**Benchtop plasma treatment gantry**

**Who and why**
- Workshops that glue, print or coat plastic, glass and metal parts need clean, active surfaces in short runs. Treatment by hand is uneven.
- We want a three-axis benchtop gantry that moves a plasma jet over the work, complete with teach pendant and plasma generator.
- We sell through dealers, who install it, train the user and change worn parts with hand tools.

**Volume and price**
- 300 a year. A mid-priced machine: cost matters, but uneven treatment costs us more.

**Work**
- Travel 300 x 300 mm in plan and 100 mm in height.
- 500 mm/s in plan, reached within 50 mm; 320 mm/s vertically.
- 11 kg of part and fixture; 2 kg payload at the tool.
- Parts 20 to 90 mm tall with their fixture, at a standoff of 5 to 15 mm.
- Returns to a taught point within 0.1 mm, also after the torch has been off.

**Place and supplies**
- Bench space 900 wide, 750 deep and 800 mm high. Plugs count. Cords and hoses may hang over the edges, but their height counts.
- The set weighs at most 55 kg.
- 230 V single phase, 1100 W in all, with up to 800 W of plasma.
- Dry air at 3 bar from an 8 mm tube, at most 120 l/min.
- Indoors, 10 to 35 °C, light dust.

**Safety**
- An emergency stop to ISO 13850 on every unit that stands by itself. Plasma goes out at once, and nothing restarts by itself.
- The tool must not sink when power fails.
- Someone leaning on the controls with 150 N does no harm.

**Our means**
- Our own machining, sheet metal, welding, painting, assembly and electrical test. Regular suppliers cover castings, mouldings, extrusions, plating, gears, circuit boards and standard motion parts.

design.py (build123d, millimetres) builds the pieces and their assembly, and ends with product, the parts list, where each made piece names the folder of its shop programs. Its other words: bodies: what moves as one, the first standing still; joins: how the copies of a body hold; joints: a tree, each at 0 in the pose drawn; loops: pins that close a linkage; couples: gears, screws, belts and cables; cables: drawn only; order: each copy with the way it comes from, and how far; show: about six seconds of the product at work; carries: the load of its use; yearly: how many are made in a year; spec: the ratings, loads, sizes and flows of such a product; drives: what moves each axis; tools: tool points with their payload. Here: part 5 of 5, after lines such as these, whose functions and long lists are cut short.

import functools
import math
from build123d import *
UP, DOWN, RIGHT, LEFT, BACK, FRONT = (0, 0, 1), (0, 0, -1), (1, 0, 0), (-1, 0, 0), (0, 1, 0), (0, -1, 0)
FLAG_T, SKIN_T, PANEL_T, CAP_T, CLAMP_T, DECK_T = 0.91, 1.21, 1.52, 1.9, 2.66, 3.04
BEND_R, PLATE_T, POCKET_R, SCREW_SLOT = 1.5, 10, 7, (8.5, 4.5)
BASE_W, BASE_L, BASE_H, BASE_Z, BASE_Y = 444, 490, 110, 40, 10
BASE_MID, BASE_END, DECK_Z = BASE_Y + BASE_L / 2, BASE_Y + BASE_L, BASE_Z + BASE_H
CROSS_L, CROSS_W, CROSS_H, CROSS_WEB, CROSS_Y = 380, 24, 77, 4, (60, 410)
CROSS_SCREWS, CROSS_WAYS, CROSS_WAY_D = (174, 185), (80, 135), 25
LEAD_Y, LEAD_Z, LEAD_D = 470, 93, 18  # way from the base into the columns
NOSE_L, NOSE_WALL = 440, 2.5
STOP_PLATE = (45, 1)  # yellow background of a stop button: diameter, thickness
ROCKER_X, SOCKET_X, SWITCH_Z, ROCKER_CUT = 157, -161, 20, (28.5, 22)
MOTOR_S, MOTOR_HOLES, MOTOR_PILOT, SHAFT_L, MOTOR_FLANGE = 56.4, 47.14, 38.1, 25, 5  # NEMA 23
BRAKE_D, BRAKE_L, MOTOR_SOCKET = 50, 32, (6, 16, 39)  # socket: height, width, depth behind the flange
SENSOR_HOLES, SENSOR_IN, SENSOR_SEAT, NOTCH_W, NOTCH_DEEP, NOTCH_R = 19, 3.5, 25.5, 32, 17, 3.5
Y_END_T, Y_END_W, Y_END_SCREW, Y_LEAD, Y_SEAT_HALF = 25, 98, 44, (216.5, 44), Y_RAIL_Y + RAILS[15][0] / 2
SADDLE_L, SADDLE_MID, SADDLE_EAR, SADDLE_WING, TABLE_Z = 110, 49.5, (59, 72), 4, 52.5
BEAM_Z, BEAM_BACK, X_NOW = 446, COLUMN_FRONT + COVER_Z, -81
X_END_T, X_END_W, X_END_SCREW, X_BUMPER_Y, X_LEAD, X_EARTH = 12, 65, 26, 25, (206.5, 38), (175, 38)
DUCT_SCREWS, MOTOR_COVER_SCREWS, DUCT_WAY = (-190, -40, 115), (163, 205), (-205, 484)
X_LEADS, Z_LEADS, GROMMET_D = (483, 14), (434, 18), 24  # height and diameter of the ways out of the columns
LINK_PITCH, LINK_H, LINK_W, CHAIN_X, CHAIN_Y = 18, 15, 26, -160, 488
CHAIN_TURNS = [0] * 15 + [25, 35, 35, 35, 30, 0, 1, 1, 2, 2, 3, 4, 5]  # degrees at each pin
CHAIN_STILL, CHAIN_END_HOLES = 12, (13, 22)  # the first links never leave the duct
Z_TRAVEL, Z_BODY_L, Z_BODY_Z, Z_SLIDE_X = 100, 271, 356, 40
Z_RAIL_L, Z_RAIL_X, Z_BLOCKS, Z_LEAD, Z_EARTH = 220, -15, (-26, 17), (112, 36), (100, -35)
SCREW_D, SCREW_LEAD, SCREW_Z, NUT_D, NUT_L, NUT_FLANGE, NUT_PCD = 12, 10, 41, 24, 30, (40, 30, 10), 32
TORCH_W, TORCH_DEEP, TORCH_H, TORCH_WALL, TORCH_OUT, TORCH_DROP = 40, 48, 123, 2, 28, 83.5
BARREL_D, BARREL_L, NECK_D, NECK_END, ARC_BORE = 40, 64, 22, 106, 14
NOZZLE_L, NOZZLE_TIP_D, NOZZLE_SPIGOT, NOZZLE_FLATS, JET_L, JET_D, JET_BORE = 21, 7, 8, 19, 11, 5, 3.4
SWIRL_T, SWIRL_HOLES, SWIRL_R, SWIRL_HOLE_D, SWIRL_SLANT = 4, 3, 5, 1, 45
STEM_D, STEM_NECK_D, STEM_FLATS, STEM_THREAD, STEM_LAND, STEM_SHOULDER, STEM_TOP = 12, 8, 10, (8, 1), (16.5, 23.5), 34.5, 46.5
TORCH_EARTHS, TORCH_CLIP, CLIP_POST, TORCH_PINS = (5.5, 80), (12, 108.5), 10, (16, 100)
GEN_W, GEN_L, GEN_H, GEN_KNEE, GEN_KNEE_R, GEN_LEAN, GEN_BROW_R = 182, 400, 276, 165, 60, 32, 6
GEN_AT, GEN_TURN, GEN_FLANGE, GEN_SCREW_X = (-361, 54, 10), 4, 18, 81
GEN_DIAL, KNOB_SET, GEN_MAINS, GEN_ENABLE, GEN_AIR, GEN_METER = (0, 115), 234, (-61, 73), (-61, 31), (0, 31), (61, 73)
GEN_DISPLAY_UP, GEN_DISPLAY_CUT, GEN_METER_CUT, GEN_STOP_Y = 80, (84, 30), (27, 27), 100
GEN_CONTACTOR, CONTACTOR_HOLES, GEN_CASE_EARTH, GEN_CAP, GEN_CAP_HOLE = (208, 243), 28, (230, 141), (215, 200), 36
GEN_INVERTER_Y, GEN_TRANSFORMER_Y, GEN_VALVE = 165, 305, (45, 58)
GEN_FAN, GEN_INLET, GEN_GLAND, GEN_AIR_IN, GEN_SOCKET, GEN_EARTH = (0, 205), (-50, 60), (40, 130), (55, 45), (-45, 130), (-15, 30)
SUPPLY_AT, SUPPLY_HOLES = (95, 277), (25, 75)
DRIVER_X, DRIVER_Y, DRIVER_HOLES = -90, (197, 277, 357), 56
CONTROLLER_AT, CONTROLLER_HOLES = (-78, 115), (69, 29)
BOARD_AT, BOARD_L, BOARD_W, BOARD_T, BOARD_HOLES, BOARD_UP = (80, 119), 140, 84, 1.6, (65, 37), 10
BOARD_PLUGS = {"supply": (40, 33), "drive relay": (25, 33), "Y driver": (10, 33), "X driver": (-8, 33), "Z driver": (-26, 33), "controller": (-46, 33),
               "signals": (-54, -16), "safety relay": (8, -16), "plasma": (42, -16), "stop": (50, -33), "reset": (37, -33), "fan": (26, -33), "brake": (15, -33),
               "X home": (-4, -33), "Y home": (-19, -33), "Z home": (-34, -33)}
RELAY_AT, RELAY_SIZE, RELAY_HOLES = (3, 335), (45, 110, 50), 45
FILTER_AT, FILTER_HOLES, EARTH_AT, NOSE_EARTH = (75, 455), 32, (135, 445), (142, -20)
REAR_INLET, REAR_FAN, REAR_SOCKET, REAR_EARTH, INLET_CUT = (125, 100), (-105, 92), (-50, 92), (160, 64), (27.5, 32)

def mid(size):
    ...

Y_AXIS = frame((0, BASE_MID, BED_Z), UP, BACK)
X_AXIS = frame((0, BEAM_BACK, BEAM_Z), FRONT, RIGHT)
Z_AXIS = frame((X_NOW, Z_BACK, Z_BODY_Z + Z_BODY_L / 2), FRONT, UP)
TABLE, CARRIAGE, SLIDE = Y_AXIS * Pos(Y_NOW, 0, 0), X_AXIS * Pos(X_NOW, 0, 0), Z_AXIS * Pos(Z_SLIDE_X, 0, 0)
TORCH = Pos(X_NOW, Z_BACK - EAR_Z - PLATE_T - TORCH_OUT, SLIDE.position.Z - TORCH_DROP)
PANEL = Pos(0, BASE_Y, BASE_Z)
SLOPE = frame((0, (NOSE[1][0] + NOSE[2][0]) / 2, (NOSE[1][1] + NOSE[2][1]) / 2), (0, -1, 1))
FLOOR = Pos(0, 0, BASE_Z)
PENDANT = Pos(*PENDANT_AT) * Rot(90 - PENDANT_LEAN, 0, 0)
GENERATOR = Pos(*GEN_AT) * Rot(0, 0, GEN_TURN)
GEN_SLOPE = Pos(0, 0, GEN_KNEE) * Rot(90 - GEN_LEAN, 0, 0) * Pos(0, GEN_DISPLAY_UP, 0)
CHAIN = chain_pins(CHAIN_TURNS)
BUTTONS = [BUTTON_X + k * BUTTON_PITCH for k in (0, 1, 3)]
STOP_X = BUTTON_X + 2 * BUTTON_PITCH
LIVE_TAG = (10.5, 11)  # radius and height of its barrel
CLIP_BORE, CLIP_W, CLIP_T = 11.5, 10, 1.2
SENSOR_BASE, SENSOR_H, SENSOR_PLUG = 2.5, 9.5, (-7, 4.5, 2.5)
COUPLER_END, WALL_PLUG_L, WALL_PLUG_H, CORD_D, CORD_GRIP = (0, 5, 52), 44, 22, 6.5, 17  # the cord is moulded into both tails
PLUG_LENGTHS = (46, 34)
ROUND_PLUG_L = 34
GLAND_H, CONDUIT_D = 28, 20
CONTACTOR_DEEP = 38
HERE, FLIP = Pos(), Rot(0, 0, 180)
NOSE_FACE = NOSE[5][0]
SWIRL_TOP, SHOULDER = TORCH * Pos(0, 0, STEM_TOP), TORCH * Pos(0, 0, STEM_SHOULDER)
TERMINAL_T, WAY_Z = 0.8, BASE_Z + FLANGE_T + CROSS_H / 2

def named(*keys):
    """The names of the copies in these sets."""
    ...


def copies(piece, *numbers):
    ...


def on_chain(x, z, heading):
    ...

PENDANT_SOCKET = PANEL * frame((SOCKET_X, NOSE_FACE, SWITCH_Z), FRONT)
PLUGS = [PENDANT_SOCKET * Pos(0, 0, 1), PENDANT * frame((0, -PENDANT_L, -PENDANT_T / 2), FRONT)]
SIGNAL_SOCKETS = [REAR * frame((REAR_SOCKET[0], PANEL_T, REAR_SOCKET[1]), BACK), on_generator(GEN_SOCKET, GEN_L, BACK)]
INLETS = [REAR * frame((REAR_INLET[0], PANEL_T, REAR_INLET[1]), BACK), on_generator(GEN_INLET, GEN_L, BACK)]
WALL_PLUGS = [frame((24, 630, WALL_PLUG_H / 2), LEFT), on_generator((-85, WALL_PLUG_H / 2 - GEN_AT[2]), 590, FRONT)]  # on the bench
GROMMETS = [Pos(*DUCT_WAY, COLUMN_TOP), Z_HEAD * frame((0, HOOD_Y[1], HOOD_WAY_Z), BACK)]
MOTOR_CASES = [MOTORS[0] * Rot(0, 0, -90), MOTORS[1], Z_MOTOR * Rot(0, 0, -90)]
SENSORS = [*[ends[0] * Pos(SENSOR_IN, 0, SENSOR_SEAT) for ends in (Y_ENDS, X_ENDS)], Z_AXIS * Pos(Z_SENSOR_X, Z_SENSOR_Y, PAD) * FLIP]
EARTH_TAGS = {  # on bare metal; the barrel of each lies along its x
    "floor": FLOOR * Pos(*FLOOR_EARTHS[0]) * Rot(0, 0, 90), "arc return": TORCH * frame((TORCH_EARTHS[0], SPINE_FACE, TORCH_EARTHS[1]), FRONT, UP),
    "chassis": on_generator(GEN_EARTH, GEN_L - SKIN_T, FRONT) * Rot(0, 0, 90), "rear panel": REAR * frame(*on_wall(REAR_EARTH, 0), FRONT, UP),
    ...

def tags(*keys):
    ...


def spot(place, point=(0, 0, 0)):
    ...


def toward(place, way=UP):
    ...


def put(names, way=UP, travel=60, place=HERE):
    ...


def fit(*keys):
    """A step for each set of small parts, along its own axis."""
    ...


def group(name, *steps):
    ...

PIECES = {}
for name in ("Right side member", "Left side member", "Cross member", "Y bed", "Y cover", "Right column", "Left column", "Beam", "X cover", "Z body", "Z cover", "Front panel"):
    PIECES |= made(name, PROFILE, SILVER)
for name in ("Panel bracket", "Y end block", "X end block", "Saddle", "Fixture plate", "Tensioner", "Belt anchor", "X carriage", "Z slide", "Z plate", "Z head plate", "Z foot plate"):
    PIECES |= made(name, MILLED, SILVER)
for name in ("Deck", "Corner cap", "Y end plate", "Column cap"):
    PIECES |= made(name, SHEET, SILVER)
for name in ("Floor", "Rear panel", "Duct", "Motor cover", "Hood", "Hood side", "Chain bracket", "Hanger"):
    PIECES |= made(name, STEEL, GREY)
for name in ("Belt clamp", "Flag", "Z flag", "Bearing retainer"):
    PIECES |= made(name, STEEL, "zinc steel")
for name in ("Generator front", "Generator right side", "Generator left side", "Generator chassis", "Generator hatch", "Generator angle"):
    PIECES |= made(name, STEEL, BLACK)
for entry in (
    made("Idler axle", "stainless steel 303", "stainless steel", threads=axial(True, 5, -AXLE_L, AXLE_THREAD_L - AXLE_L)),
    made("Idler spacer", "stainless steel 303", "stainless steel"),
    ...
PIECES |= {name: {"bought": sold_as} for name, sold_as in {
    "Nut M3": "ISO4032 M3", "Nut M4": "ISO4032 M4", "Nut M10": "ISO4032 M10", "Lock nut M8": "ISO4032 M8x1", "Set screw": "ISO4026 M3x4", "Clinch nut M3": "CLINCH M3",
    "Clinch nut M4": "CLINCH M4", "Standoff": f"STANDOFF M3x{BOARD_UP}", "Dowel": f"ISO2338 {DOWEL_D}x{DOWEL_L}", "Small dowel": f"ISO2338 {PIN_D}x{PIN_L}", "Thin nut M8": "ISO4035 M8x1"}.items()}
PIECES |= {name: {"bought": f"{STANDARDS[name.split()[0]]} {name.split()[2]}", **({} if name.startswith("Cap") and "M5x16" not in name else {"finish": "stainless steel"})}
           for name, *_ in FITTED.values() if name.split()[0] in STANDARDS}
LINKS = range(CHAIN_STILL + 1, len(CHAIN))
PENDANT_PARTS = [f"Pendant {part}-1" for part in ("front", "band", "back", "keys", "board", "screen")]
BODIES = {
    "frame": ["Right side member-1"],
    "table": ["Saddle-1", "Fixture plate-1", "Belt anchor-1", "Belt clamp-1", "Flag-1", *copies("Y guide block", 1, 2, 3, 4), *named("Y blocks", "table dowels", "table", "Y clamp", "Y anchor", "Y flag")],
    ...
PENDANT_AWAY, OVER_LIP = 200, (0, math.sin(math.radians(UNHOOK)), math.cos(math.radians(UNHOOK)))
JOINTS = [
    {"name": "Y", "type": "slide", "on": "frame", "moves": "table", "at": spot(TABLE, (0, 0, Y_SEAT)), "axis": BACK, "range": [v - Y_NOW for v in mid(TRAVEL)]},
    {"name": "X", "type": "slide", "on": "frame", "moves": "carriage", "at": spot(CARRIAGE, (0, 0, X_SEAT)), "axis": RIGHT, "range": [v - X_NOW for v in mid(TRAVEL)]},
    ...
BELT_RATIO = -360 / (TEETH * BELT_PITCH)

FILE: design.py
COUPLES = [
    *[couple for k, axis in enumerate("YX", 1) for couple in (
        {"follows": f"{axis} motor", "drive": axis, "ratio": BELT_RATIO, "between": [f"Drive pulley-{k}", f"Belt anchor-{k}"], "belt": f"{axis} belt-1"},
        {"follows": f"{axis} idler", "drive": f"{axis} motor", "ratio": 1, "between": [f"Idler pulley-{k}", f"Drive pulley-{k}"], "belt": f"{axis} belt-1"})],
    {"follows": "Z screw", "drive": "Z", "ratio": -360 / SCREW_LEAD, "between": ["Ball screw-1", "Ball nut-1"], "unit": True},
    {"follows": "Z motor", "drive": "Z screw", "ratio": 1, "between": ["Z motor pulley-1", "Z screw pulley-1"], "belt": "Z belt-1"},
]
JOINS = [
    *[[nut, sheet, "press"] for sheet, keys in (
        ("Floor-1", ("floor nuts", "board posts")), ("Duct-1", ("duct nuts",)), ("Hood-1", ("hood nuts",)), ("Chain bracket-1", ("bracket nuts",)), ("Generator front-1", ("handle nuts",)),
        ("Generator right side-1", ("right case floor nuts", "right case back nuts")), ("Generator left side-1", ("left case floor nuts", "left case back nuts", "hatch nuts")),
        ("Generator chassis-1", ("generator earth nut",)), ("Saddle-1", ("table dowels",)), ("X carriage-1", ("carriage dowels",)),
        ("Rear panel-1", ("rear earth nut",)), ("Right side member-1", ("right column pins",)), ("Left side member-1", ("left column pins",)), ("Beam-1", ("right beam pins", "left beam pins")),
        ("Z body-1", ("Z head pins", "Z foot pins")), ("Z slide-1", ("slide pins",)), ("Torch frame-1", ("torch pins",))) for nut in named(*keys)],
    *[[bush, wall, "snap"] for wall, keys in (("Y bed-1", ("Y lead",)), ("Beam-1", ("X lead",)), ("Z body-1", ("Z lead",)), ("Right column-1", ("right way in", "right way out")),
                                              ("Left column-1", ("left way in", "left way out"))) for bush in named(*keys)],
    *[[bush, f"Cross member-{k % 2 + 1}", "snap"] for k, bush in enumerate(named("cross bushes"))],
    *[[plug, f"{hand.capitalize()} column-1", "snap"] for hand in ("right", "left") for plug in named(f"{hand} plugs")],
    *[[f"Idler bearing outer ring-{k}", f"Idler pulley-{(k + 1) // 2}", "press"] for k in (1, 2, 3, 4)],
    ["Foot bearing inner ring-1", "Ball screw-1", "press"], ["Mouthpiece-1", "Nozzle-1", "press"], ["Knob-1", "Potentiometer-1", "press"],
    ["Insulating sleeve-1", "Torch cap-1", "press"], *[[f"Mains coupler-{k}", f"Mains inlet-{k}", "press"] for k in (1, 2)],
    # The D-sub plugs are pushed on and then locked by thumb screws, the round ones by a threaded ring
    ["Base plug-1", "Pendant socket-1", "press"], ["Pendant plug-1", "Pendant back-1", "press"], *[[f"Signal plug-{k}", f"Signal socket-{k}", "press"] for k in (1, 2)],
    ["Grommet-1", "Duct-1", "snap"], ["Grommet-2", "Hood-1", "snap"], ["Generator cap-1", "Generator right side-1", "snap"],
    ["Mains switch housing-1", "Front panel-1", "snap"], ["Mains inlet-1", "Rear panel-1", "snap"], ["Mains inlet-2", "Generator chassis-1", "snap"],
    ["Power display-1", "Generator front-1", "snap"], ["Pressure meter-1", "Generator front-1", "snap"],
    ["Generator right side-1", "Generator front-1", "weld"], ["Generator left side-1", "Generator front-1", "weld"], *[[side, "Hood-1", "weld"] for side in copies("Hood side", 1, 2)],  # TIG, dressed flush
]


def rings(bearing, k=1):
    return [f"{bearing} bearing {ring} ring-{k}" for ring in ("inner", "outer")]


def belt_axis(axis, k, place, rider, dowels, feet):
    """The steps that fit out a belt axis once its rails lie against their shoulders.
    The belt goes round the loose idler first; 12 short of its place the loop drops over the drive pulley's flange, and the idler is then drawn back."""
    return [
        put(copies(f"{axis} guide block", 3, 4), LEFT, 480, place), put(copies(f"{axis} guide block", 1, 2), LEFT, 480, place),
        group(f"{axis} home end", put(f"{axis} end block-1"), put(f"Bumper-{2 * k - 1}", LEFT, 20, place)), put(f"@{axis} home end", RIGHT, 50, place), *fit(f"{axis} home end"),
        group(f"{axis} motor", put([f"Motor-{k}", f"Motor shaft-{k}"]), put(f"Drive pulley-{k}", UP, 30, place), *fit(f"{axis} pulley")),
        put(f"@{axis} motor", DOWN, 60, place), *fit(f"{axis} motor"),
        group(f"{axis} idler wheel", put(f"Idler pulley-{k}"), put(rings("Idler", 2 * k - 1), DOWN, 20, place), put(f"Idler spacer-{k}", UP, 20, place), put(rings("Idler", 2 * k), UP, 20, place)),
        group(f"{axis} loop", put(f"{axis} belt-1"), put(f"Belt anchor-{k}", UP, 40, place), put(f"Belt clamp-{k}", BACK, 20, place), *fit(f"{axis} clamp")),
        group(f"{axis} belt", put(f"Tensioner-{k}"), put(f"@{axis} idler wheel", UP, 30, place), put(f"Idler axle-{k}", UP, 40, place), put(f"@{axis} loop", UP, 40, place)),
        {"put": [f"@{axis} belt"], "path": [toward(place, (12, 0, 0)), toward(place, (0, 0, 70))]}, *fit(f"{axis} tensioner"),
        group(f"{axis} rider", put(rider), put(f"Flag-{k}", DOWN, 30, place), *fit(f"{axis} flag", dowels)), put(f"@{axis} rider", UP, 70, place), *fit(*feet, f"{axis} anchor"),
        group(f"{axis} idler end", put(f"{axis} end block-2"), put(f"Bumper-{2 * k}", RIGHT, 20, place)),
        put(f"@{axis} idler end", LEFT, 50, place), *fit(f"{axis} idler end", f"{axis} jack"), put(f"Home sensor-{k}", UP, 50, place), *fit(f"{axis} sensor"),
    ]


ORDER = [
    put("Right side member-1"), put(copies("Cross member", 1, 2), LEFT), put("Left side member-1", LEFT), *fit("cross", "cross bushes", "right column pins", "left column pins"),
    group("Y module", put("Y bed-1"), put(copies("Y rail", 1, 2)), *fit("Y rails", "Y lead"), *belt_axis("Y", 1, Y_AXIS, "Saddle-1", "table dowels", ["Y blocks"])),
    put("@Y module", UP, 100), *fit("bed"),
    group("floor", put("Floor-1"), *fit("floor nuts"), put(named("board posts"), DOWN),
          put(["Power supply-1", "Motion controller-1", "Mains filter-1", "Safety relay-1", *tags("floor", "floor, left"), *copies("Stepper driver", 1, 2, 3)]),
          *fit("supply", "controller", "safety relay", "drivers", "earth"), put("Interface board-1"), *fit("board")),
    put("@floor", DOWN), *fit("floor"),
    *[step for k in (1, 2, 3, 4) for step in (group(f"foot {k}", put([f"Foot-{k}", f"Foot pad-{k}"]), *fit(f"foot {k}")), put(f"@foot {k}", DOWN))],
    put(named("right slot nuts")[:2] + named("left slot nuts")[:2], BACK, 110), put(named("right slot nuts")[2:] + named("left slot nuts")[2:], BACK, 50),
    put(copies("Panel bracket", 1, 2), FRONT), *fit("brackets"),
    group("front panel", put("Front panel-1"), put(copies("Push button", 1, 2, 3), UP, 50, SLOPE), put("Stop plate-1", UP, 50, SLOPE), put(["Stop button body-1", "Stop button head-1"], UP, 50, SLOPE), *fit("button nuts", "stop nut"),
          put(["Mains switch housing-1", "Mains switch rocker-1"], FRONT), put("Pendant socket-1", FRONT), *fit("pendant socket", "nose earth"),
          put(tags("front panel"), UP, 15), *fit("nose earth nut")),
    put("@front panel", FRONT), put("Corner cap-1", LEFT), put("Corner cap-2", RIGHT), *fit("right cap", "left cap"),
    # The columns go onto their dowels from the sides, with the beam between them; the cross members' screws are drawn up after that, and the Y bed is clocked square to the beam
    *[group(f"{hand} column", put(f"{hand.capitalize()} column-1"), *fit(f"{hand} way out")) for hand in ("right", "left")],
    group("beam", put("Beam-1"), put(copies("X rail", 1, 2), FRONT), *fit("X rails", "X lead"), *belt_axis("X", 2, X_AXIS, "X carriage-1", "carriage dowels", ["X blocks", "X feet"]),
          put(tags("beam"), BACK, 20), *fit("X earth", "right beam pins", "left beam pins")),
    put("@right column", RIGHT), *fit("right column"), put("@beam", LEFT, 30), *fit("right beam"), put("@left column", LEFT), *fit("left column", "left beam"),
    *fit("right plugs", "left plugs", "right way in", "left way in"), put(copies("Column cap", 1, 2)), *fit("column caps"),
    group("duct", put("Duct-1"), *fit("duct nuts"), put("Grommet-1", UP, 10)), put("@duct", BACK), put("Motor cover-1", BACK, 90), *fit("duct"), put("X cover-1", FRONT), *fit("X cover"),
    group("rear panel", put("Rear panel-1"), *fit("rear earth nut"), put(["Mains inlet-1", "Signal socket-1"], BACK), put(["Base fan-1", *tags("rear panel")], FRONT),
          *fit("socket nut", "fan", "fan nuts", "rear earth")),
    put("@rear panel", BACK), *fit("rear panel"),
    group("Z body", put("Z body-1"), put(tags("Z body"), BACK, 20), *fit("Z earth", "Z lead", "Z head pins", "Z foot pins")), put("@Z body", FRONT), *fit("Z body"),
    put("Z rail-1", FRONT), *fit("Z rail"), put("Z guide block-1", UP, 200), put("Z guide block-2", UP, 200), put("Home sensor-3", FRONT), *fit("Z sensor"),
    group("Z slide", put("Z slide-1"), put("Z flag-1", LEFT, 20), *fit("Z flag", "slide pins")), put("@Z slide", FRONT), *fit("Z blocks"),
    # The ball nut's screws are drawn up last, with the screw in its bearings and the slide near the top
    put(["Ball screw-1", "Ball nut-1"], UP, 290), *fit("ball nut"),
    group("Z head", put("Z head plate-1"), put("Upper stop post-1", DOWN), put("Bumper-6", DOWN), put(["Z motor-1", "Z motor shaft-1"], DOWN), *fit("Z motor")),
    put("@Z head", UP, 110), *fit("Z head"), put(rings("Thrust", 1)), put(rings("Thrust", 2)), *fit("lock nut"), put("Bearing retainer-1"), *fit("retainer"),
    # Both pulleys are laid in the belt and slid onto their shafts with it; then the motor is drawn back and its screws are tightened
    group("Z drive", put("Z belt-1"), put(["Z screw pulley-1", "Z motor pulley-1"], UP, 30)), put("@Z drive"), *fit("Z screw pulley", "Z motor pulley"),
    put(rings("Foot"), DOWN), group("Z foot", put("Z foot plate-1"), put("Lower stop post-1"), put("Bumper-5")), put("@Z foot", DOWN), *fit("Z foot"),
    put("Z cover-1", FRONT), *fit("Z cover"),
    group("chain bracket", put("Chain bracket-1"), *fit("bracket nuts")),
    group("hood", put("Hood-1"), *fit("hood nuts"), put("Hood side-1", LEFT), put("Hood side-2", RIGHT),
          put("Grommet-2", BACK, 10), put("@chain bracket", BACK), *fit("chain bracket")), put("@hood", UP, 150), *fit("right hood", "left hood"),
    # The chain comes clipped together and is laid in as one length
    put("Chain foot-1"), *fit("chain foot"), *[{"put": [link], "in_place": "opened"} for link in (*copies("Chain link", *range(1, len(CHAIN))), "Chain head-1")], *fit("chain head"),
    group("electrode", put("Swirl ring-1"), put("Electrode-1", DOWN), put("Stem seal-1")),
    group("nozzle", put("Nozzle-1"), put("Mouthpiece-1")),
    group("cap", put("Torch cap-1"), put("Cap seal-1", DOWN), put("@electrode", DOWN, 90)),
    group("barrel", put("Barrel-1"), put("@nozzle", DOWN), put("Insulator-1", UP, 80), put("@cap", UP, 100)),
    group("torch", put("Torch frame-1"), *fit("torch pins"), put("@barrel", DOWN), {"put": ["Live terminal-1"], "path": [(0, 0, 14), (0, -40, 0)]}, *fit("live nut"), put("Air fitting-1", UP, 10),
          {"put": ["Insulating sleeve-1"], "path": [(0, 0, 39), (0, -60, 0)]}, put(tags("arc return", "torch"), FRONT), *fit("torch earth", "clip post"), put("Lead clip-1", FRONT), *fit("clip"),
          put("Conduit gland-1"), put("Torch body-1", FRONT), *fit("right torch body", "left torch body"), put("Z plate-1", BACK), *fit("torch")),
    put("@torch", FRONT), *fit("Z plate"),
    # The base is wired from above, and only then closed; for service the Y cover comes off and a deck draws out to the rear
    put(copies("Deck", 1, 2), BACK, 500), *fit("deck"),
    put("Y cover-1"), put(copies("Y end plate", 1, 2)), *fit("rear Y cover", "rear Y plate", "front Y cover", "front Y plate"), put("Fixture plate-1"), *fit("table"),
    put("Hanger-1", FRONT), *fit("hanger"),

    group("pendant", put(PENDANT_PARTS), put("Pendant plug-1", UP, 20, PLUGS[1])), put("@pendant", OVER_LIP, 40, PENDANT), put("Base plug-1", FRONT),
    group("right side", put("Generator right side-1"), *fit("right case floor nuts", "right case back nuts")),
    group("left side", put("Generator left side-1"), *fit("left case floor nuts", "left case back nuts", "hatch nuts")),
    group("hatch", put("Generator hatch-1"), *fit("hatch earth"), put(tags("hatch"), RIGHT, 20, GENERATOR), *fit("hatch earth nut")),
    group("generator case", put("Generator front-1"), *fit("handle nuts"), put("@right side", RIGHT, 40, GENERATOR), put("@left side", LEFT, 40, GENERATOR),
          *fit("case earth"), put(tags("case"), LEFT, 45, GENERATOR), *fit("case earth nut"),
          put("Generator contactor-1", LEFT, 40, GENERATOR), *fit("contactor"), put("Generator cap-1", RIGHT, 20, GENERATOR),
          put("Handle-1"), put("Stop plate-2"), put(["Stop button body-2", "Stop button head-2"]), *fit("handle", "generator stop nut"),
          put(["Power display-1", "Power display glass-1"], UP, 40, GENERATOR * GEN_SLOPE), put(["Pressure meter-1", "Pressure meter glass-1"], FRONT, 40, GENERATOR),
          put(["Generator mains button-1", "Enable button-1"], FRONT, 40, GENERATOR), put(["Potentiometer-1", "Air regulator-1"], BACK, 40, GENERATOR),
          *fit("display", "mains nut", "enable nut", "dial nut", "regulator nut"), put("Knob-1", FRONT, 30, GENERATOR)),
    group("generator", put("Generator chassis-1"), *fit("generator earth nut"), put(tags("chassis"), FRONT, 20, GENERATOR), *fit("generator earth"),
          put(["Mains inlet-2", "Signal socket-2", "Air inlet-1", "Conduit gland-2"], BACK, 40, GENERATOR), put("Generator fan-1", FRONT, 30, GENERATOR),
          *fit("generator port nuts", "gland nut", "generator fan", "generator fan nuts"),
          put(["Inverter heat sink-1", "Inverter board-1"]), put(["Transformer-1", "Air valve-1"]), *fit("generator floor"),
          put("@generator case", UP, 290), put(copies("Generator foot", 1, 2, 3, 4) + copies("Generator angle", 1, 2), DOWN), *fit("generator feet", "generator angles", "generator back"),
          put("@hatch", LEFT, 40, GENERATOR), *fit("hatch")),  # once the leads and hoses between case and chassis are on
    put("@generator", LEFT, 100), put("Signal plug-1", BACK), put("Signal plug-2", BACK, 30, GENERATOR),
    put("Mains coupler-1", BACK), put("Mains coupler-2", BACK, 30, GENERATOR), put(copies("Wall plug", 1, 2)),
]


# ---------------------------------------------------------------- wiring
def run(d, corners, body="frame", place=HERE, bend=3.5):
    """Points and headings along corners that are rounded with a radius of bend diameters, or as far as the legs allow."""
    points = [(place * Pos(*corner)).position for corner in corners]
    legs = [b - a for a, b in zip(points, points[1:])]
    ways = [leg.normalized() for leg in legs]
    reach = [0, *[bend * d * math.tan(math.radians(a.get_angle(b)) / 2) for a, b in zip(ways, ways[1:])], 0]
    room = [1, *[min(1, leg.length / max(a + b, 1)) for leg, a, b in zip(legs, reach, reach[1:])], 1]
    reach = [r * min(a, b) for r, a, b in zip(reach, room, room[1:])]
    through = []
    for k, way in enumerate(ways):
        start, end = points[k] + way * reach[k], points[k + 1] - way * reach[k + 1]
        through += [[body, [round(v, 2) for v in p], [round(v, 4) for v in way]] for p in ((start, end) if (end - start).length > 1 else (end if k else start,))]
    return through


def cable(d, finish, *runs):
    return {"d": d, "finish": finish, "through": [point for part in runs for point in part]}


def wire(d, finish, corners, body="frame", place=HERE):
    return cable(d, finish, run(d, corners, body, place))


def twin(d, finishes, apart, corners, body="frame", place=HERE):
    """Two cores side by side."""
    return [wire(d, finish, [Vector(corner) + Vector(apart) * side for corner in corners], body, place) for finish, side in zip(finishes, mid(1))]


def hop(start, end, z):
    """Up from one terminal and down into another."""
    return [start, (*start[:2], z), (*end[:2], z), end]


def up_from(start, z):
    return [start, (*start[:2], z)]


def through_cross(k, x, z=0):
    """Toward the rear through a way in a cross member."""
    web = CROSS_Y[k] - CROSS_W / 2
    return [(x, web - 22, WAY_Z + z), (x, web + 22, WAY_Z + z)]


def on_board(plug):
    return spot(FLOOR * Pos(*BOARD_AT, BOARD_UP - PANEL_T + BOARD_T), (*BOARD_PLUGS[plug], 12 if BOARD_PLUGS[plug][1] > 0 else 0))


def on_supply(x):
    return SUPPLY_AT[0] + x, SUPPLY_AT[1] - 99, BASE_Z + 16


def on_driver(axis, x):
    return DRIVER_X + x, DRIVER_Y["ZXY".index(axis)] + 30, BASE_Z + 22


def on_controller(x, side):
    return CONTROLLER_AT[0] + x, CONTROLLER_AT[1] + 27 * side, BASE_Z + 18


def on_motor(k, out=0):
    return spot(MOTOR_CASES[k], (-MOTOR_S / 2 - MOTOR_SOCKET[0] - out, 0, -MOTOR_SOCKET[2]))


def to_button(x, deep):
    return [spot(PANEL * SLOPE, (x, 0, -deep - out)) for out in (28, 0)]


def up_column(side, x, y, top, lift=0):
    """From the base through the side member and up the column's rear chamber."""
    return [(side * 165, LEAD_Y + y, LEAD_Z - 2 + lift), (side * (BASE_W / 2 + x), LEAD_Y + y, LEAD_Z - 2 + lift), (side * (BASE_W / 2 + x), LEAD_Y + y, top + lift)]


def from_tag(key, out=6, place=HERE):
    """Out of an earth terminal's barrel."""
    return [spot(place.inverse() * EARTH_TAGS[key], (10 + x, 0, 1.8)) for x in (0, out)]


def from_sensor(k):
    return [spot(SENSORS[k], Vector(SENSOR_PLUG) + offset) for offset in ((1.5, 12, 0), (1.5, 2, 0))]


def on_relay(x):
    return RELAY_AT[0] + x, RELAY_AT[1] - RELAY_SIZE[1] / 2 + 10, BASE_Z + RELAY_SIZE[2] - 12


def on_contactor(y, z):
    """Out of its face, toward the middle of the generator."""
    return [(GEN_W / 2 - SKIN_T - CONTACTOR_DEEP - out, GEN_CONTACTOR[0] + y, GEN_CONTACTOR[1] + z) for out in (0, 16)]


def to_carriage(d, finish, start, lane, inside):
    """From the base up the left column, along the cable chain and into the hood; lane is its place across each of these ways."""
    column_x, column_y, chain_y, lift = lane
    rise, y, low = DUCT_WAY[0] - 2 + lift, CHAIN_Y + chain_y, CHAIN[0][1]
    column = up_column(-1, column_x, column_y, Z_LEADS[0], lift)
    fixed = [*start, (start[-1][0], *column[0][1:]), *column[1:], (rise, *column[-1][1:]), (rise, y - 1, low + 2), (CHAIN_X, y, low), (CHAIN[CHAIN_STILL][0] - LINK_PITCH / 2, y, low)]
    links = [[f"link {k}", spot(on_chain(*CHAIN[k - 1]), (LINK_PITCH / 2, chain_y, 0)), toward(on_chain(*CHAIN[k - 1]), RIGHT)] for k in LINKS]
    head = (CHAIN[-1][0] - LINK_PITCH / 2, y, CHAIN[-1][1])
    return cable(d, finish, run(d, fixed), links, run(d, [head, *inside], "carriage"))


def in_conduit(d, finish, offset, in_torch, in_generator):
    x, y = offset
    ends = run(d, [*in_torch, (x, y, TORCH_CLIP[1] - CLIP_W), (x, y, TORCH_H + GLAND_H)], "slide", TORCH)
    along = [[body, [p[0] + x, p[1] + y * way[2], p[2] - y * way[1]], way] for body, p, way in CONDUIT[2:-2]]
    gland = (GEN_GLAND[0] - x, GEN_L + GLAND_H, GEN_GLAND[1] + y)
    return cable(d, finish, ends, along, run(d, [gland, (gland[0], GEN_L - 35, gland[2]), *in_generator], "generator", GENERATOR))


def mains_cord(k, corners, body):
    out = [spot(INLETS[k] * Pos(0, 0, z), COUPLER_END) for z in (-CORD_GRIP, 0, 14)]
    into = [spot(WALL_PLUGS[k], (0, 0, WALL_PLUG_L + z)) for z in (0, -CORD_GRIP)]
    return cable(CORD_D, POWER, run(CORD_D, out[:2], body), run(CORD_D, [*out[1:], *corners, into[0]], body, bend=8)[1:], run(CORD_D, into, body)[1:])


def inside_generator(d, finish, corners):
    return wire(d, finish, corners, "generator", GENERATOR)


def on_inverter(x, side):
    return x, GEN_INVERTER_Y + 68 * side, SKIN_T + 66


def behind(control, deep):
    """Out of a control on the generator's front, toward the inverter."""
    return [(control[0], deep, control[1]), (control[0], deep + 20, control[1])]


MAINS, LOW_VOLTAGE = ("brown plastic", "blue plastic"), ("red plastic", "black plastic")
EARTH, SIGNAL, POWER, AIR = "green plastic", "grey plastic", "black rubber", "#3a8fd0 plastic"
INLET_BACK, FILTER_TOP, ROCKER_BACK = (REAR_INLET[0], BASE_END + PANEL_T - 24, REAR_INLET[1]), BASE_Z + 30, (ROCKER_X, BASE_Y + NOSE_FACE + 17, BASE_Z + SWITCH_Z)
EARTH_TAG = (EARTH_AT[0], EARTH_AT[1] + 8, BASE_Z + 3.6)
GEN_EARTH_TAG = (GEN_EARTH[0], GEN_L - SKIN_T - 3.6, GEN_EARTH[1] + 8)
HOOD_WAY = spot(GROMMETS[1])
# Corrugated, 20 across: over the hood, down behind the bridge and round to the generator.
CONDUIT = [
    ["slide", spot(TORCH, (0, 0, TORCH_H + 8)), UP], ["slide", spot(TORCH, (0, 0, TORCH_H + GLAND_H + 5)), UP],
    ["carriage", [-40, 385, 712], [0.25, 0.97, 0]], ["carriage", [-25, 520, 602], [-0.05, 0.15, -0.99]],
    ["frame", [-112, 572, 372], [-0.3, 0.1, -0.95]], ["frame", [-130, 570, 160], [0.05, 0.1, -1]], ["frame", [-205, 635, 35], [-1, 0.3, 0]], ["frame", [-335, 605, 100], [-0.4, -0.75, 0.5]],
    ["generator", spot(GENERATOR, (GEN_GLAND[0], GEN_L + GLAND_H + 15, GEN_GLAND[1])), toward(GENERATOR, FRONT)],
    ["generator", spot(GENERATOR, (GEN_GLAND[0], GEN_L + 8, GEN_GLAND[1])), toward(GENERATOR, FRONT)],
]
PENDANT_CORD = [(-240, 222, 128), (-245, 178, 158), (-252, 150, 85), (-256, 20, 112), (-262, -5, 30), (-246, 75, 5), (-236, 80, 95), (-238, -34, 122), (-216, -88, 104), (-197, -106, 66)]

# Rails: 230 V 1 A from the inlet (fuse T3.15 A) by filter and rocker switch to the power supply; 24 V 8.8 A from it to the interface board.
#   24 V steady, 0.9 A (F2, 2 A): controller, pendant and safety relay; behind it, 0.15 A (F3, 0.5 A): fan and home sensors.
#   24 V by the safety relay's prompt contacts, 0.3 A (F2): brake, plasma relay K2, the generator's contactor and the controller's "ready".
#   24 V by its late contacts and the soft start, 6 A peak (F1, 7.5 A): drivers.
#   The generator has its own 230 V 4 A inlet (fuse T6.3 A), switch and contactor; its inverter gives 24 V 1 A to its controls, fan and valve, and 10 kV by the transformer to the torch.
# Y and X motors, 4.2 A peak, and Z motor, 2.8 A peak: one 4.2 A driver each, 4 x 0.75 mm2; Y direct, X up the right column, Z up the left column and along the cable chain.
# Z brake, 0.17 A: board output "brake", beside the Z motor's cable. Home sensors: board inputs "Y home", "X home" and "Z home", beside their motors' cables. No encoders.
# Stop buttons: those of base (plug "stop") and generator (plug "plasma") lie in series in both channels of the safety relay. Either drops the generator's mains, K2 and the brake at once,
#   and the drivers 0.3 s later, when the axes stand and the brake has closed. Nothing comes back until the reset button (plug "reset", in series with the contactor's mirror contact)
#   is pressed and let go, and nothing moves or lights until start. Start and plasma buttons and the pendant: controller inputs.
# Earth: a wire and a bare stud each for floor, rear panel, front panel, beam, Z body, torch, generator chassis, case and hatch. The arc returns by a wire of its own; a clip grips all leads in the torch.
# Base fan, 0.09 A: plug "fan". The 12-core cord to the generator, plug "plasma": both stop channels, the contactor's coil and mirror contact, K2's contact, and "arc and air good" for the controller.
CABLES = [
    # mains in the base
    *twin(2.5, MAINS, (4, 0, 3), [INLET_BACK, (INLET_BACK[0], 462, 100), (FILTER_AT[0] + 15, 462, 100), (FILTER_AT[0] + 15, 462, FILTER_TOP)]),
    *twin(2.5, MAINS, (4, 0, 0), [*up_from((FILTER_AT[0] + 15, 440, FILTER_TOP), WAY_Z + 4), (CROSS_WAYS[1], 420, WAY_Z + 4), (CROSS_WAYS[1], 25, WAY_Z + 4),
                                  (ROCKER_X, 5, ROCKER_BACK[2] + 5), Vector(ROCKER_BACK) + (0, 0, 5)]),
    *twin(2.5, MAINS, (8, 0, 0), [Vector(ROCKER_BACK) - (0, 0, 5), (ROCKER_X, 10, ROCKER_BACK[2] - 5), (CROSS_WAYS[1], 30, WAY_Z - 4), *up_from(on_supply(35), WAY_Z - 4)[::-1]]),
    wire(2.5, EARTH, [Vector(INLET_BACK) + (10, 0, -8), (*EARTH_TAG[:2], INLET_BACK[2] - 8), EARTH_TAG]),
    wire(2.5, EARTH, [*up_from(EARTH_TAG, WAY_Z - 6), *through_cross(1, CROSS_WAYS[1], -6)[::-1], *up_from(on_supply(20), WAY_Z - 6)[::-1]]),
    wire(2.5, EARTH, [Vector(INLET_BACK) + (10, 0, -8), (INLET_BACK[0] + 10, 464, INLET_BACK[2] - 8), (REAR_EARTH[0], 470, 85), (REAR_EARTH[0], BASE_END - 3.6, REAR_EARTH[1] + 8)]),
    wire(2.5, EARTH, [EARTH_TAG, (NOSE_EARTH[0], EARTH_TAG[1], WAY_Z), (NOSE_EARTH[0], 26, WAY_Z), (NOSE_EARTH[0], 14, BASE_Z + 6), spot(PANEL, (NOSE_EARTH[0], NOSE_EARTH[1] + 8, NOSE_WALL + 1.8))]),
    # 24 V and signals in the base
    *twin(3, LOW_VOLTAGE, (6, 0, 0), hop(on_supply(-5), on_board("supply"), 78)),
    *twin(2.5, LOW_VOLTAGE, (3, 3, 0), hop(on_board("controller"), on_controller(62, 1), 80)),
    *[core for k, axis in enumerate("YXZ") for core in twin(2.5, LOW_VOLTAGE, (4, 0, 0), [
        *up_from(on_board(f"{axis} driver"), 82), (-28 - 9 * k, 200 - 10 * k, 82), *up_from(on_driver(axis, 38), 82)[::-1]])],
    *twin(2.5, LOW_VOLTAGE[:1] * 2, (5, 0, 0), hop(on_board("drive relay"), on_relay(12), 91)),
    wire(6, SIGNAL, hop(on_board("safety relay"), on_relay(-10), 118)),
    *[wire(4, SIGNAL, hop(on_controller(-55 + 12 * k, 1), on_driver(axis, -35), 92 - 5 * k)) for k, axis in enumerate("YXZ")],
    wire(5, SIGNAL, hop(on_board("signals"), on_controller(62, -1), 86)),
    *[wire(3, SIGNAL, [*up_from(on_controller(-2 + 4 * k, -1), WAY_Z), (4 * k - CROSS_WAYS[0], 18 + 4 * k, WAY_Z), *to_button(x, 30)]) for k, x in ((-1, BUTTONS[0]), (1, BUTTONS[2]))],
    wire(3, SIGNAL, [*up_from(on_board("reset"), WAY_Z - 6), (CROSS_WAYS[0] - 4, 84, WAY_Z - 6), (CROSS_WAYS[0] - 4, 24, WAY_Z - 6), *to_button(BUTTONS[1], 30)]),
    wire(4, SIGNAL, [*up_from(on_board("stop"), WAY_Z), (CROSS_WAYS[0], 84, WAY_Z), (CROSS_WAYS[0], 24, WAY_Z), *to_button(STOP_X, 28 - STOP_PLATE[1])]),
    wire(5, SIGNAL, [*up_from(on_controller(-57, -1), WAY_Z), (-CROSS_WAYS[1], 32, WAY_Z), spot(PENDANT_SOCKET, (0, 0, -35)), spot(PENDANT_SOCKET, (0, 0, -10))]),
    *twin(1.6, LOW_VOLTAGE, (2.5, -2.5, 0), [*up_from(on_board("fan"), 104), *through_cross(1, -CROSS_WAYS[1], -7), (-150, 455, 82), (-150, 488, 82), (REAR_FAN[0] - 31, 488, 82)]),
    wire(CORD_D, SIGNAL, [*up_from(on_board("plasma"), 110), (-CROSS_WAYS[0] - 5, 330, 106), *through_cross(1, -CROSS_WAYS[0] - 5, 5), spot(SIGNAL_SOCKETS[0], (0, 0, -42)), spot(SIGNAL_SOCKETS[0], (0, 0, -16))]),
    # axes
    wire(5, POWER, [*up_from(on_driver("Y", 10), WAY_Z), (-CROSS_WAYS[0], *on_motor(0)[1:]), on_motor(0)]),
    wire(3, SIGNAL, [*up_from(on_board("Y home"), 100), *through_cross(1, 5 - CROSS_WAYS[0], 6),
                     *[spot(Y_AXIS, (*Y_LEAD, z)) for z in (-22, SENSOR_SEAT + SENSOR_PLUG[2])], *from_sensor(0)]),
    wire(5, POWER, [*up_from(on_driver("X", 10), 100), *through_cross(1, CROSS_WAYS[0] + 3, 4), *up_column(1, 17, -2, X_LEADS[0]),
                    (on_motor(1, 28)[0], LEAD_Y - 2, X_LEADS[0]), on_motor(1, 28), on_motor(1)]),
    wire(3, SIGNAL, [*up_from(on_board("X home"), 96), *through_cross(1, CROSS_WAYS[0] - 4, 4), *up_column(1, 14.5, 3, X_LEADS[0]),
                     *[spot(X_AXIS, (*X_LEAD, z)) for z in (-13, SENSOR_SEAT + SENSOR_PLUG[2])], *from_sensor(1)]),
    wire(2.5, EARTH, [*up_from(EARTH_TAG, LEAD_Z + 2), *up_column(1, 10, 0.5, X_LEADS[0], 4), (BASE_W / 2 - 12, LEAD_Y, X_LEADS[0] + 4), *from_tag("beam", 12)[::-1]]),
    to_carriage(5, POWER, [*up_from(on_driver("Z", 10), 98), *through_cross(1, 4 - CROSS_WAYS[1], 1)], (18, -4, -5, 0), [(X_NOW, CHAIN_Y - 5, HOOD_WAY[2]), on_motor(2)]),
    to_carriage(3.5, POWER, [*up_from(on_board("brake"), 112), *through_cross(1, -4 - CROSS_WAYS[1], 1)], (17, 0.5, 0, 0),
                [(X_NOW - 6, CHAIN_Y, HOOD_WAY[2]), (X_NOW - 6, 466, HOOD_WAY[2]), (X_NOW - 6, 466, 563), (X_NOW - 6, 450.3, 563)]),
    to_carriage(3, SIGNAL, [*up_from(on_board("Z home"), 104), *through_cross(1, -CROSS_WAYS[1], 7)], (14.5, 4.5, 4.5, 0),
                [(X_NOW - 3, CHAIN_Y + 4.5, HOOD_WAY[2]), (X_NOW - 3, 466, HOOD_WAY[2] + 6), (X_NOW - Z_LEAD[1], 464, spot(Z_AXIS, (*Z_LEAD, 0))[2]),
                 spot(Z_AXIS, (*Z_LEAD, 18)), spot(SENSORS[2], Vector(SENSOR_PLUG) + (-8, 0, 1)), spot(SENSORS[2], SENSOR_PLUG)]),
    to_carriage(2.5, EARTH, [from_tag("floor, left")[0], (-EARTH_AT[0], EARTH_AT[1] + 16, BASE_Z + 6), (-EARTH_AT[0] - 4, EARTH_AT[1] + 16, 70)], (10, 0.5, 7.5, 5),
                [(X_NOW + 5, CHAIN_Y + 7.5, HOOD_WAY[2]), (X_NOW + 5, 466, HOOD_WAY[2] + 6), (X_NOW - Z_EARTH[1], 464, HOOD_WAY[2] + 10), *from_tag("Z body", 12)[::-1]]),
    # cords and conduit
    cable(5, "#e8641e plastic", run(5, [spot(PLUGS[1], (0, 0, PLUG_LENGTHS[1] + out)) for out in (0, 4)], "pendant"),
          run(5, [*[spot(PLUGS[1], (0, 0, PLUG_LENGTHS[1] + out)) for out in (4, 16)], *PENDANT_CORD, *[spot(PLUGS[0], (0, 0, PLUG_LENGTHS[0] + out)) for out in (16, 0)]], bend=12)[1:]),
    cable(CORD_D, POWER, run(CORD_D, [spot(SIGNAL_SOCKETS[0], (0, 0, ROUND_PLUG_L)), (REAR_SOCKET[0], 590, REAR_SOCKET[1]), (-130, 600, 4), (-350, 580, 4)], bend=8),
          run(CORD_D, [(GEN_SOCKET[0], GEN_L + 110, 30), (GEN_SOCKET[0], GEN_L + 95, GEN_SOCKET[1]), (GEN_SOCKET[0], GEN_L + ROUND_PLUG_L, GEN_SOCKET[1])], "generator", GENERATOR, 8)[1:]),
    mains_cord(0, [(135, 695, 97), (50, 712, 92), (-75, 695, 75), (-85, 630, WALL_PLUG_H / 2)], "frame"),
    mains_cord(1, [spot(GENERATOR, p) for p in ((GEN_INLET[0], 485, GEN_INLET[1] - 5), (-85, 510, WALL_PLUG_H / 2 - GEN_AT[2]))], "generator"),
    cable(CONDUIT_D, "#17181a plastic", CONDUIT),
    in_conduit(4, "red plastic", (0, -3.6), [(-LIVE_TAG[0], 0, STEM_SHOULDER + LIVE_TAG[1]), (-LIVE_TAG[0], 0, 68)], [(25, GEN_TRANSFORMER_Y, GEN_GLAND[1] - 3.6), (25, GEN_TRANSFORMER_Y, SKIN_T + 107)]),
    in_conduit(2.5, POWER, (3.9, -0.6), from_tag("arc return", 2, TORCH), [(25, GEN_L - 35, 60), (25, GEN_TRANSFORMER_Y + 43, 60)]),
    in_conduit(2.5, EARTH, (3.3, 2.6), from_tag("torch", 2, TORCH), [(GEN_EARTH[0], GEN_L - 35, GEN_EARTH_TAG[2]), GEN_EARTH_TAG]),
    in_conduit(6, AIR, (-1.2, 1.9), [(0, 0, STEM_TOP + 3), (0, 0, 72)], [(72, 320, 132), (72, 105, 12), (GEN_VALVE[0], 85, 12), (GEN_VALVE[0], GEN_VALVE[1] + 18, 12)]),
    # generator
    *twin(2.5, MAINS, (0, 0, 5), [(GEN_INLET[0], GEN_L - 24, GEN_INLET[1]), (GEN_INLET[0], GEN_L - 36, GEN_INLET[1]), (-70, 345, 70), (-70, 80, 73), *behind(GEN_MAINS, 30)[::-1]], "generator", GENERATOR),
    *twin(2.5, MAINS, (0, 0, 4), [*behind((GEN_MAINS[0] + 6, GEN_MAINS[1]), 30), (-45, 70, 150), *on_contactor(-18, 4)[::-1]], "generator", GENERATOR),
    *twin(2.5, MAINS, (0, 4, 0), [*on_contactor(-14, -10), (-40, 110, 150), *up_from(on_inverter(-40, -1), 125)[::-1]], "generator", GENERATOR),
    inside_generator(4, SIGNAL, [(0, GEN_STOP_Y, GEN_H + STOP_PLATE[1] - 28), (0, GEN_STOP_Y, 225), (GEN_SOCKET[0] - 3, GEN_L - 60, GEN_SOCKET[1] + 4), (GEN_SOCKET[0] - 3, GEN_L - 16, GEN_SOCKET[1] + 3)]),
    inside_generator(4, SIGNAL, [*on_contactor(16, -4), (GEN_SOCKET[0] + 3, GEN_L - 50, GEN_SOCKET[1] + 4), (GEN_SOCKET[0] + 3, GEN_L - 16, GEN_SOCKET[1] + 3)]),
    inside_generator(2.5, EARTH, [(GEN_INLET[0] + 8, GEN_L - 24, GEN_INLET[1] - 8), (GEN_INLET[0] + 8, GEN_L - 42, GEN_INLET[1] - 8), (GEN_EARTH[0], GEN_L - 42, GEN_EARTH_TAG[2]), GEN_EARTH_TAG]),
    inside_generator(2.5, EARTH, [(GEN_EARTH[0], GEN_TRANSFORMER_Y + 43, GEN_EARTH_TAG[2]), GEN_EARTH_TAG]),
    inside_generator(2.5, EARTH, [GEN_EARTH_TAG, (5, 380, 75), (84, 372, 90), (84, 280, GEN_CASE_EARTH[1]), *from_tag("case", 12, GENERATOR)[::-1]]),
    inside_generator(2.5, EARTH, [GEN_EARTH_TAG, (-30, 386, GEN_EARTH_TAG[2] - 10), (-80, 364, 25), (-80, 200, 40), (-80, 200, 130), *from_tag("hatch", 25, GENERATOR)[::-1]]),  # with slack to lay the hatch aside
    *twin(3, LOW_VOLTAGE, (8, 0, 0), hop(on_inverter(-10, 1), (-10, GEN_TRANSFORMER_Y - 30, SKIN_T + 95), 118), "generator", GENERATOR),
    inside_generator(3, SIGNAL, [*behind(GEN_DIAL, 22), *up_from(on_inverter(-10, -1), GEN_DIAL[1])[::-1]]),
    inside_generator(3, SIGNAL, [*behind(GEN_ENABLE, 30), (-40, 65, 90), *up_from(on_inverter(-22, -1), 90)[::-1]]),
    inside_generator(3, SIGNAL, [*behind(GEN_METER, 24), (45, 65, 92), *up_from(on_inverter(40, -1), 92)[::-1]]),
    inside_generator(3, SIGNAL, [*[spot(GEN_SLOPE, (20, 0, -deep)) for deep in (24, 45)], *up_from(on_inverter(15, -1), 130)[::-1]]),
    *twin(1.6, LOW_VOLTAGE, (3, 0, 0), hop((*GEN_VALVE, SKIN_T + 48), on_inverter(28, -1), 82), "generator", GENERATOR),
    *twin(1.6, LOW_VOLTAGE, (3, 0, 0), [(GEN_FAN[0], GEN_L - 14, GEN_FAN[1] - 40), (GEN_FAN[0], GEN_L - 14, 145), *up_from(on_inverter(15, 1), 145)[::-1]], "generator", GENERATOR),
    inside_generator(4, SIGNAL, [(GEN_SOCKET[0], GEN_L - 16, GEN_SOCKET[1]), *up_from(on_inverter(GEN_SOCKET[0], 1), GEN_SOCKET[1])[::-1]]),
    inside_generator(6, AIR, [(GEN_AIR_IN[0], GEN_L - 16, GEN_AIR_IN[1]), (GEN_AIR_IN[0], GEN_L - 32, GEN_AIR_IN[1]), (78, 335, 45), (78, 40, 42), (20, 30, 42)]),
    inside_generator(6, AIR, [(20, 16, 16), (GEN_VALVE[0], 16, 14), (GEN_VALVE[0], GEN_VALVE[1] - 18, 12)]),
    inside_generator(4, AIR, [(8, 25, GEN_AIR[1] + 20), (8, 25, GEN_METER[1]), (GEN_METER[0] - 13, 18, GEN_METER[1])]),
]


def traverse(x, seconds, **more):
    whole, part = divmod(x / 2 / LINK_PITCH, 1)
    turns = [0] * (int(whole) + 1) + CHAIN_TURNS
    laid = {f"chain {k}": round(part * turns[k - 1] + (1 - part) * turns[k] - CHAIN_TURNS[k - 1], 1) for k in LINKS if k not in (18, 19, 20)}
    return {"move": {"X": x, **laid}, "seconds": seconds, **more}


TRACKS, TRACK_PITCH, TRACK_Y = 5, 36, (-50, 82)
SHOW = [{"move": {"Z": -Z_TRAVEL, "Y": TRACK_Y[0]}, "seconds": 0.9}]
for k in range(TRACKS):
    SHOW += [traverse(k * TRACK_PITCH, 0.2)] * (k > 0) + [{"move": {"Y": TRACK_Y[1 - k % 2]}, "seconds": 0.6}]
SHOW += [{"move": {"Z": 0, "Y": 0}, "seconds": 0.8}, *[traverse(k * TRACK_PITCH, 0.15, steady=True) for k in range(TRACKS - 2, -1, -1)]]


product = {
    "name": "Benchtop plasma surface treatment gantry",
    "yearly": 300,
    "pieces": PIECES,
    "bodies": BODIES,
    "joins": JOINS,
    "joints": JOINTS,
    "couples": COUPLES,
    "loops": [{"between": [f"link {LINKS[-1]}", "carriage"], "at": spot(on_chain(*CHAIN[-1])), "axis": FRONT}],
    "drives": [  # rated: at full speed on 24 V, where X and Y have 0.9 N m (94 N) at 500 rpm and Z 0.18 N m at 1920 rpm; peak: at a crawl, of 140 N on X and Y
        {"joint": "Y", "by": ["Motor-1", "Motor shaft-1"], "rated": 60, "peak": 120, "speed": 500},
        {"joint": "X", "by": ["Motor-2", "Motor shaft-2"], "rated": 60, "peak": 120, "speed": 500},
        {"joint": "Z", "by": ["Z motor-1", "Z motor shaft-1"], "rated": 100, "peak": 400, "speed": 320, "brake": True},
    ],
    "tools": [{"on": "Mouthpiece-1", "at": spot(TORCH, (0, 0, -NECK_END - NOZZLE_L - JET_L)), "payload_kg": 2},
              {"on": "Fixture plate-1", "at": spot(TABLE, (0, 0, TABLE_Z + PLATE_T)), "payload_kg": 11}],
    "carries": [{"on": ["Fixture plate-1"], "newtons": 108}],
    "cables": CABLES,
    "order": ORDER,
    "show": SHOW,
    "spec": {"grams": 44000, "volts": 230, "watts": 1100,
             "flows": [{"of": "air", "bar": 3, "in": spot(SWIRL_TOP, (0, 0, 1)), "out": spot(TORCH, (0, 0, 0.2 - NECK_END - NOZZLE_L - JET_L)), "bore": SWIRL_HOLE_D}]},
}
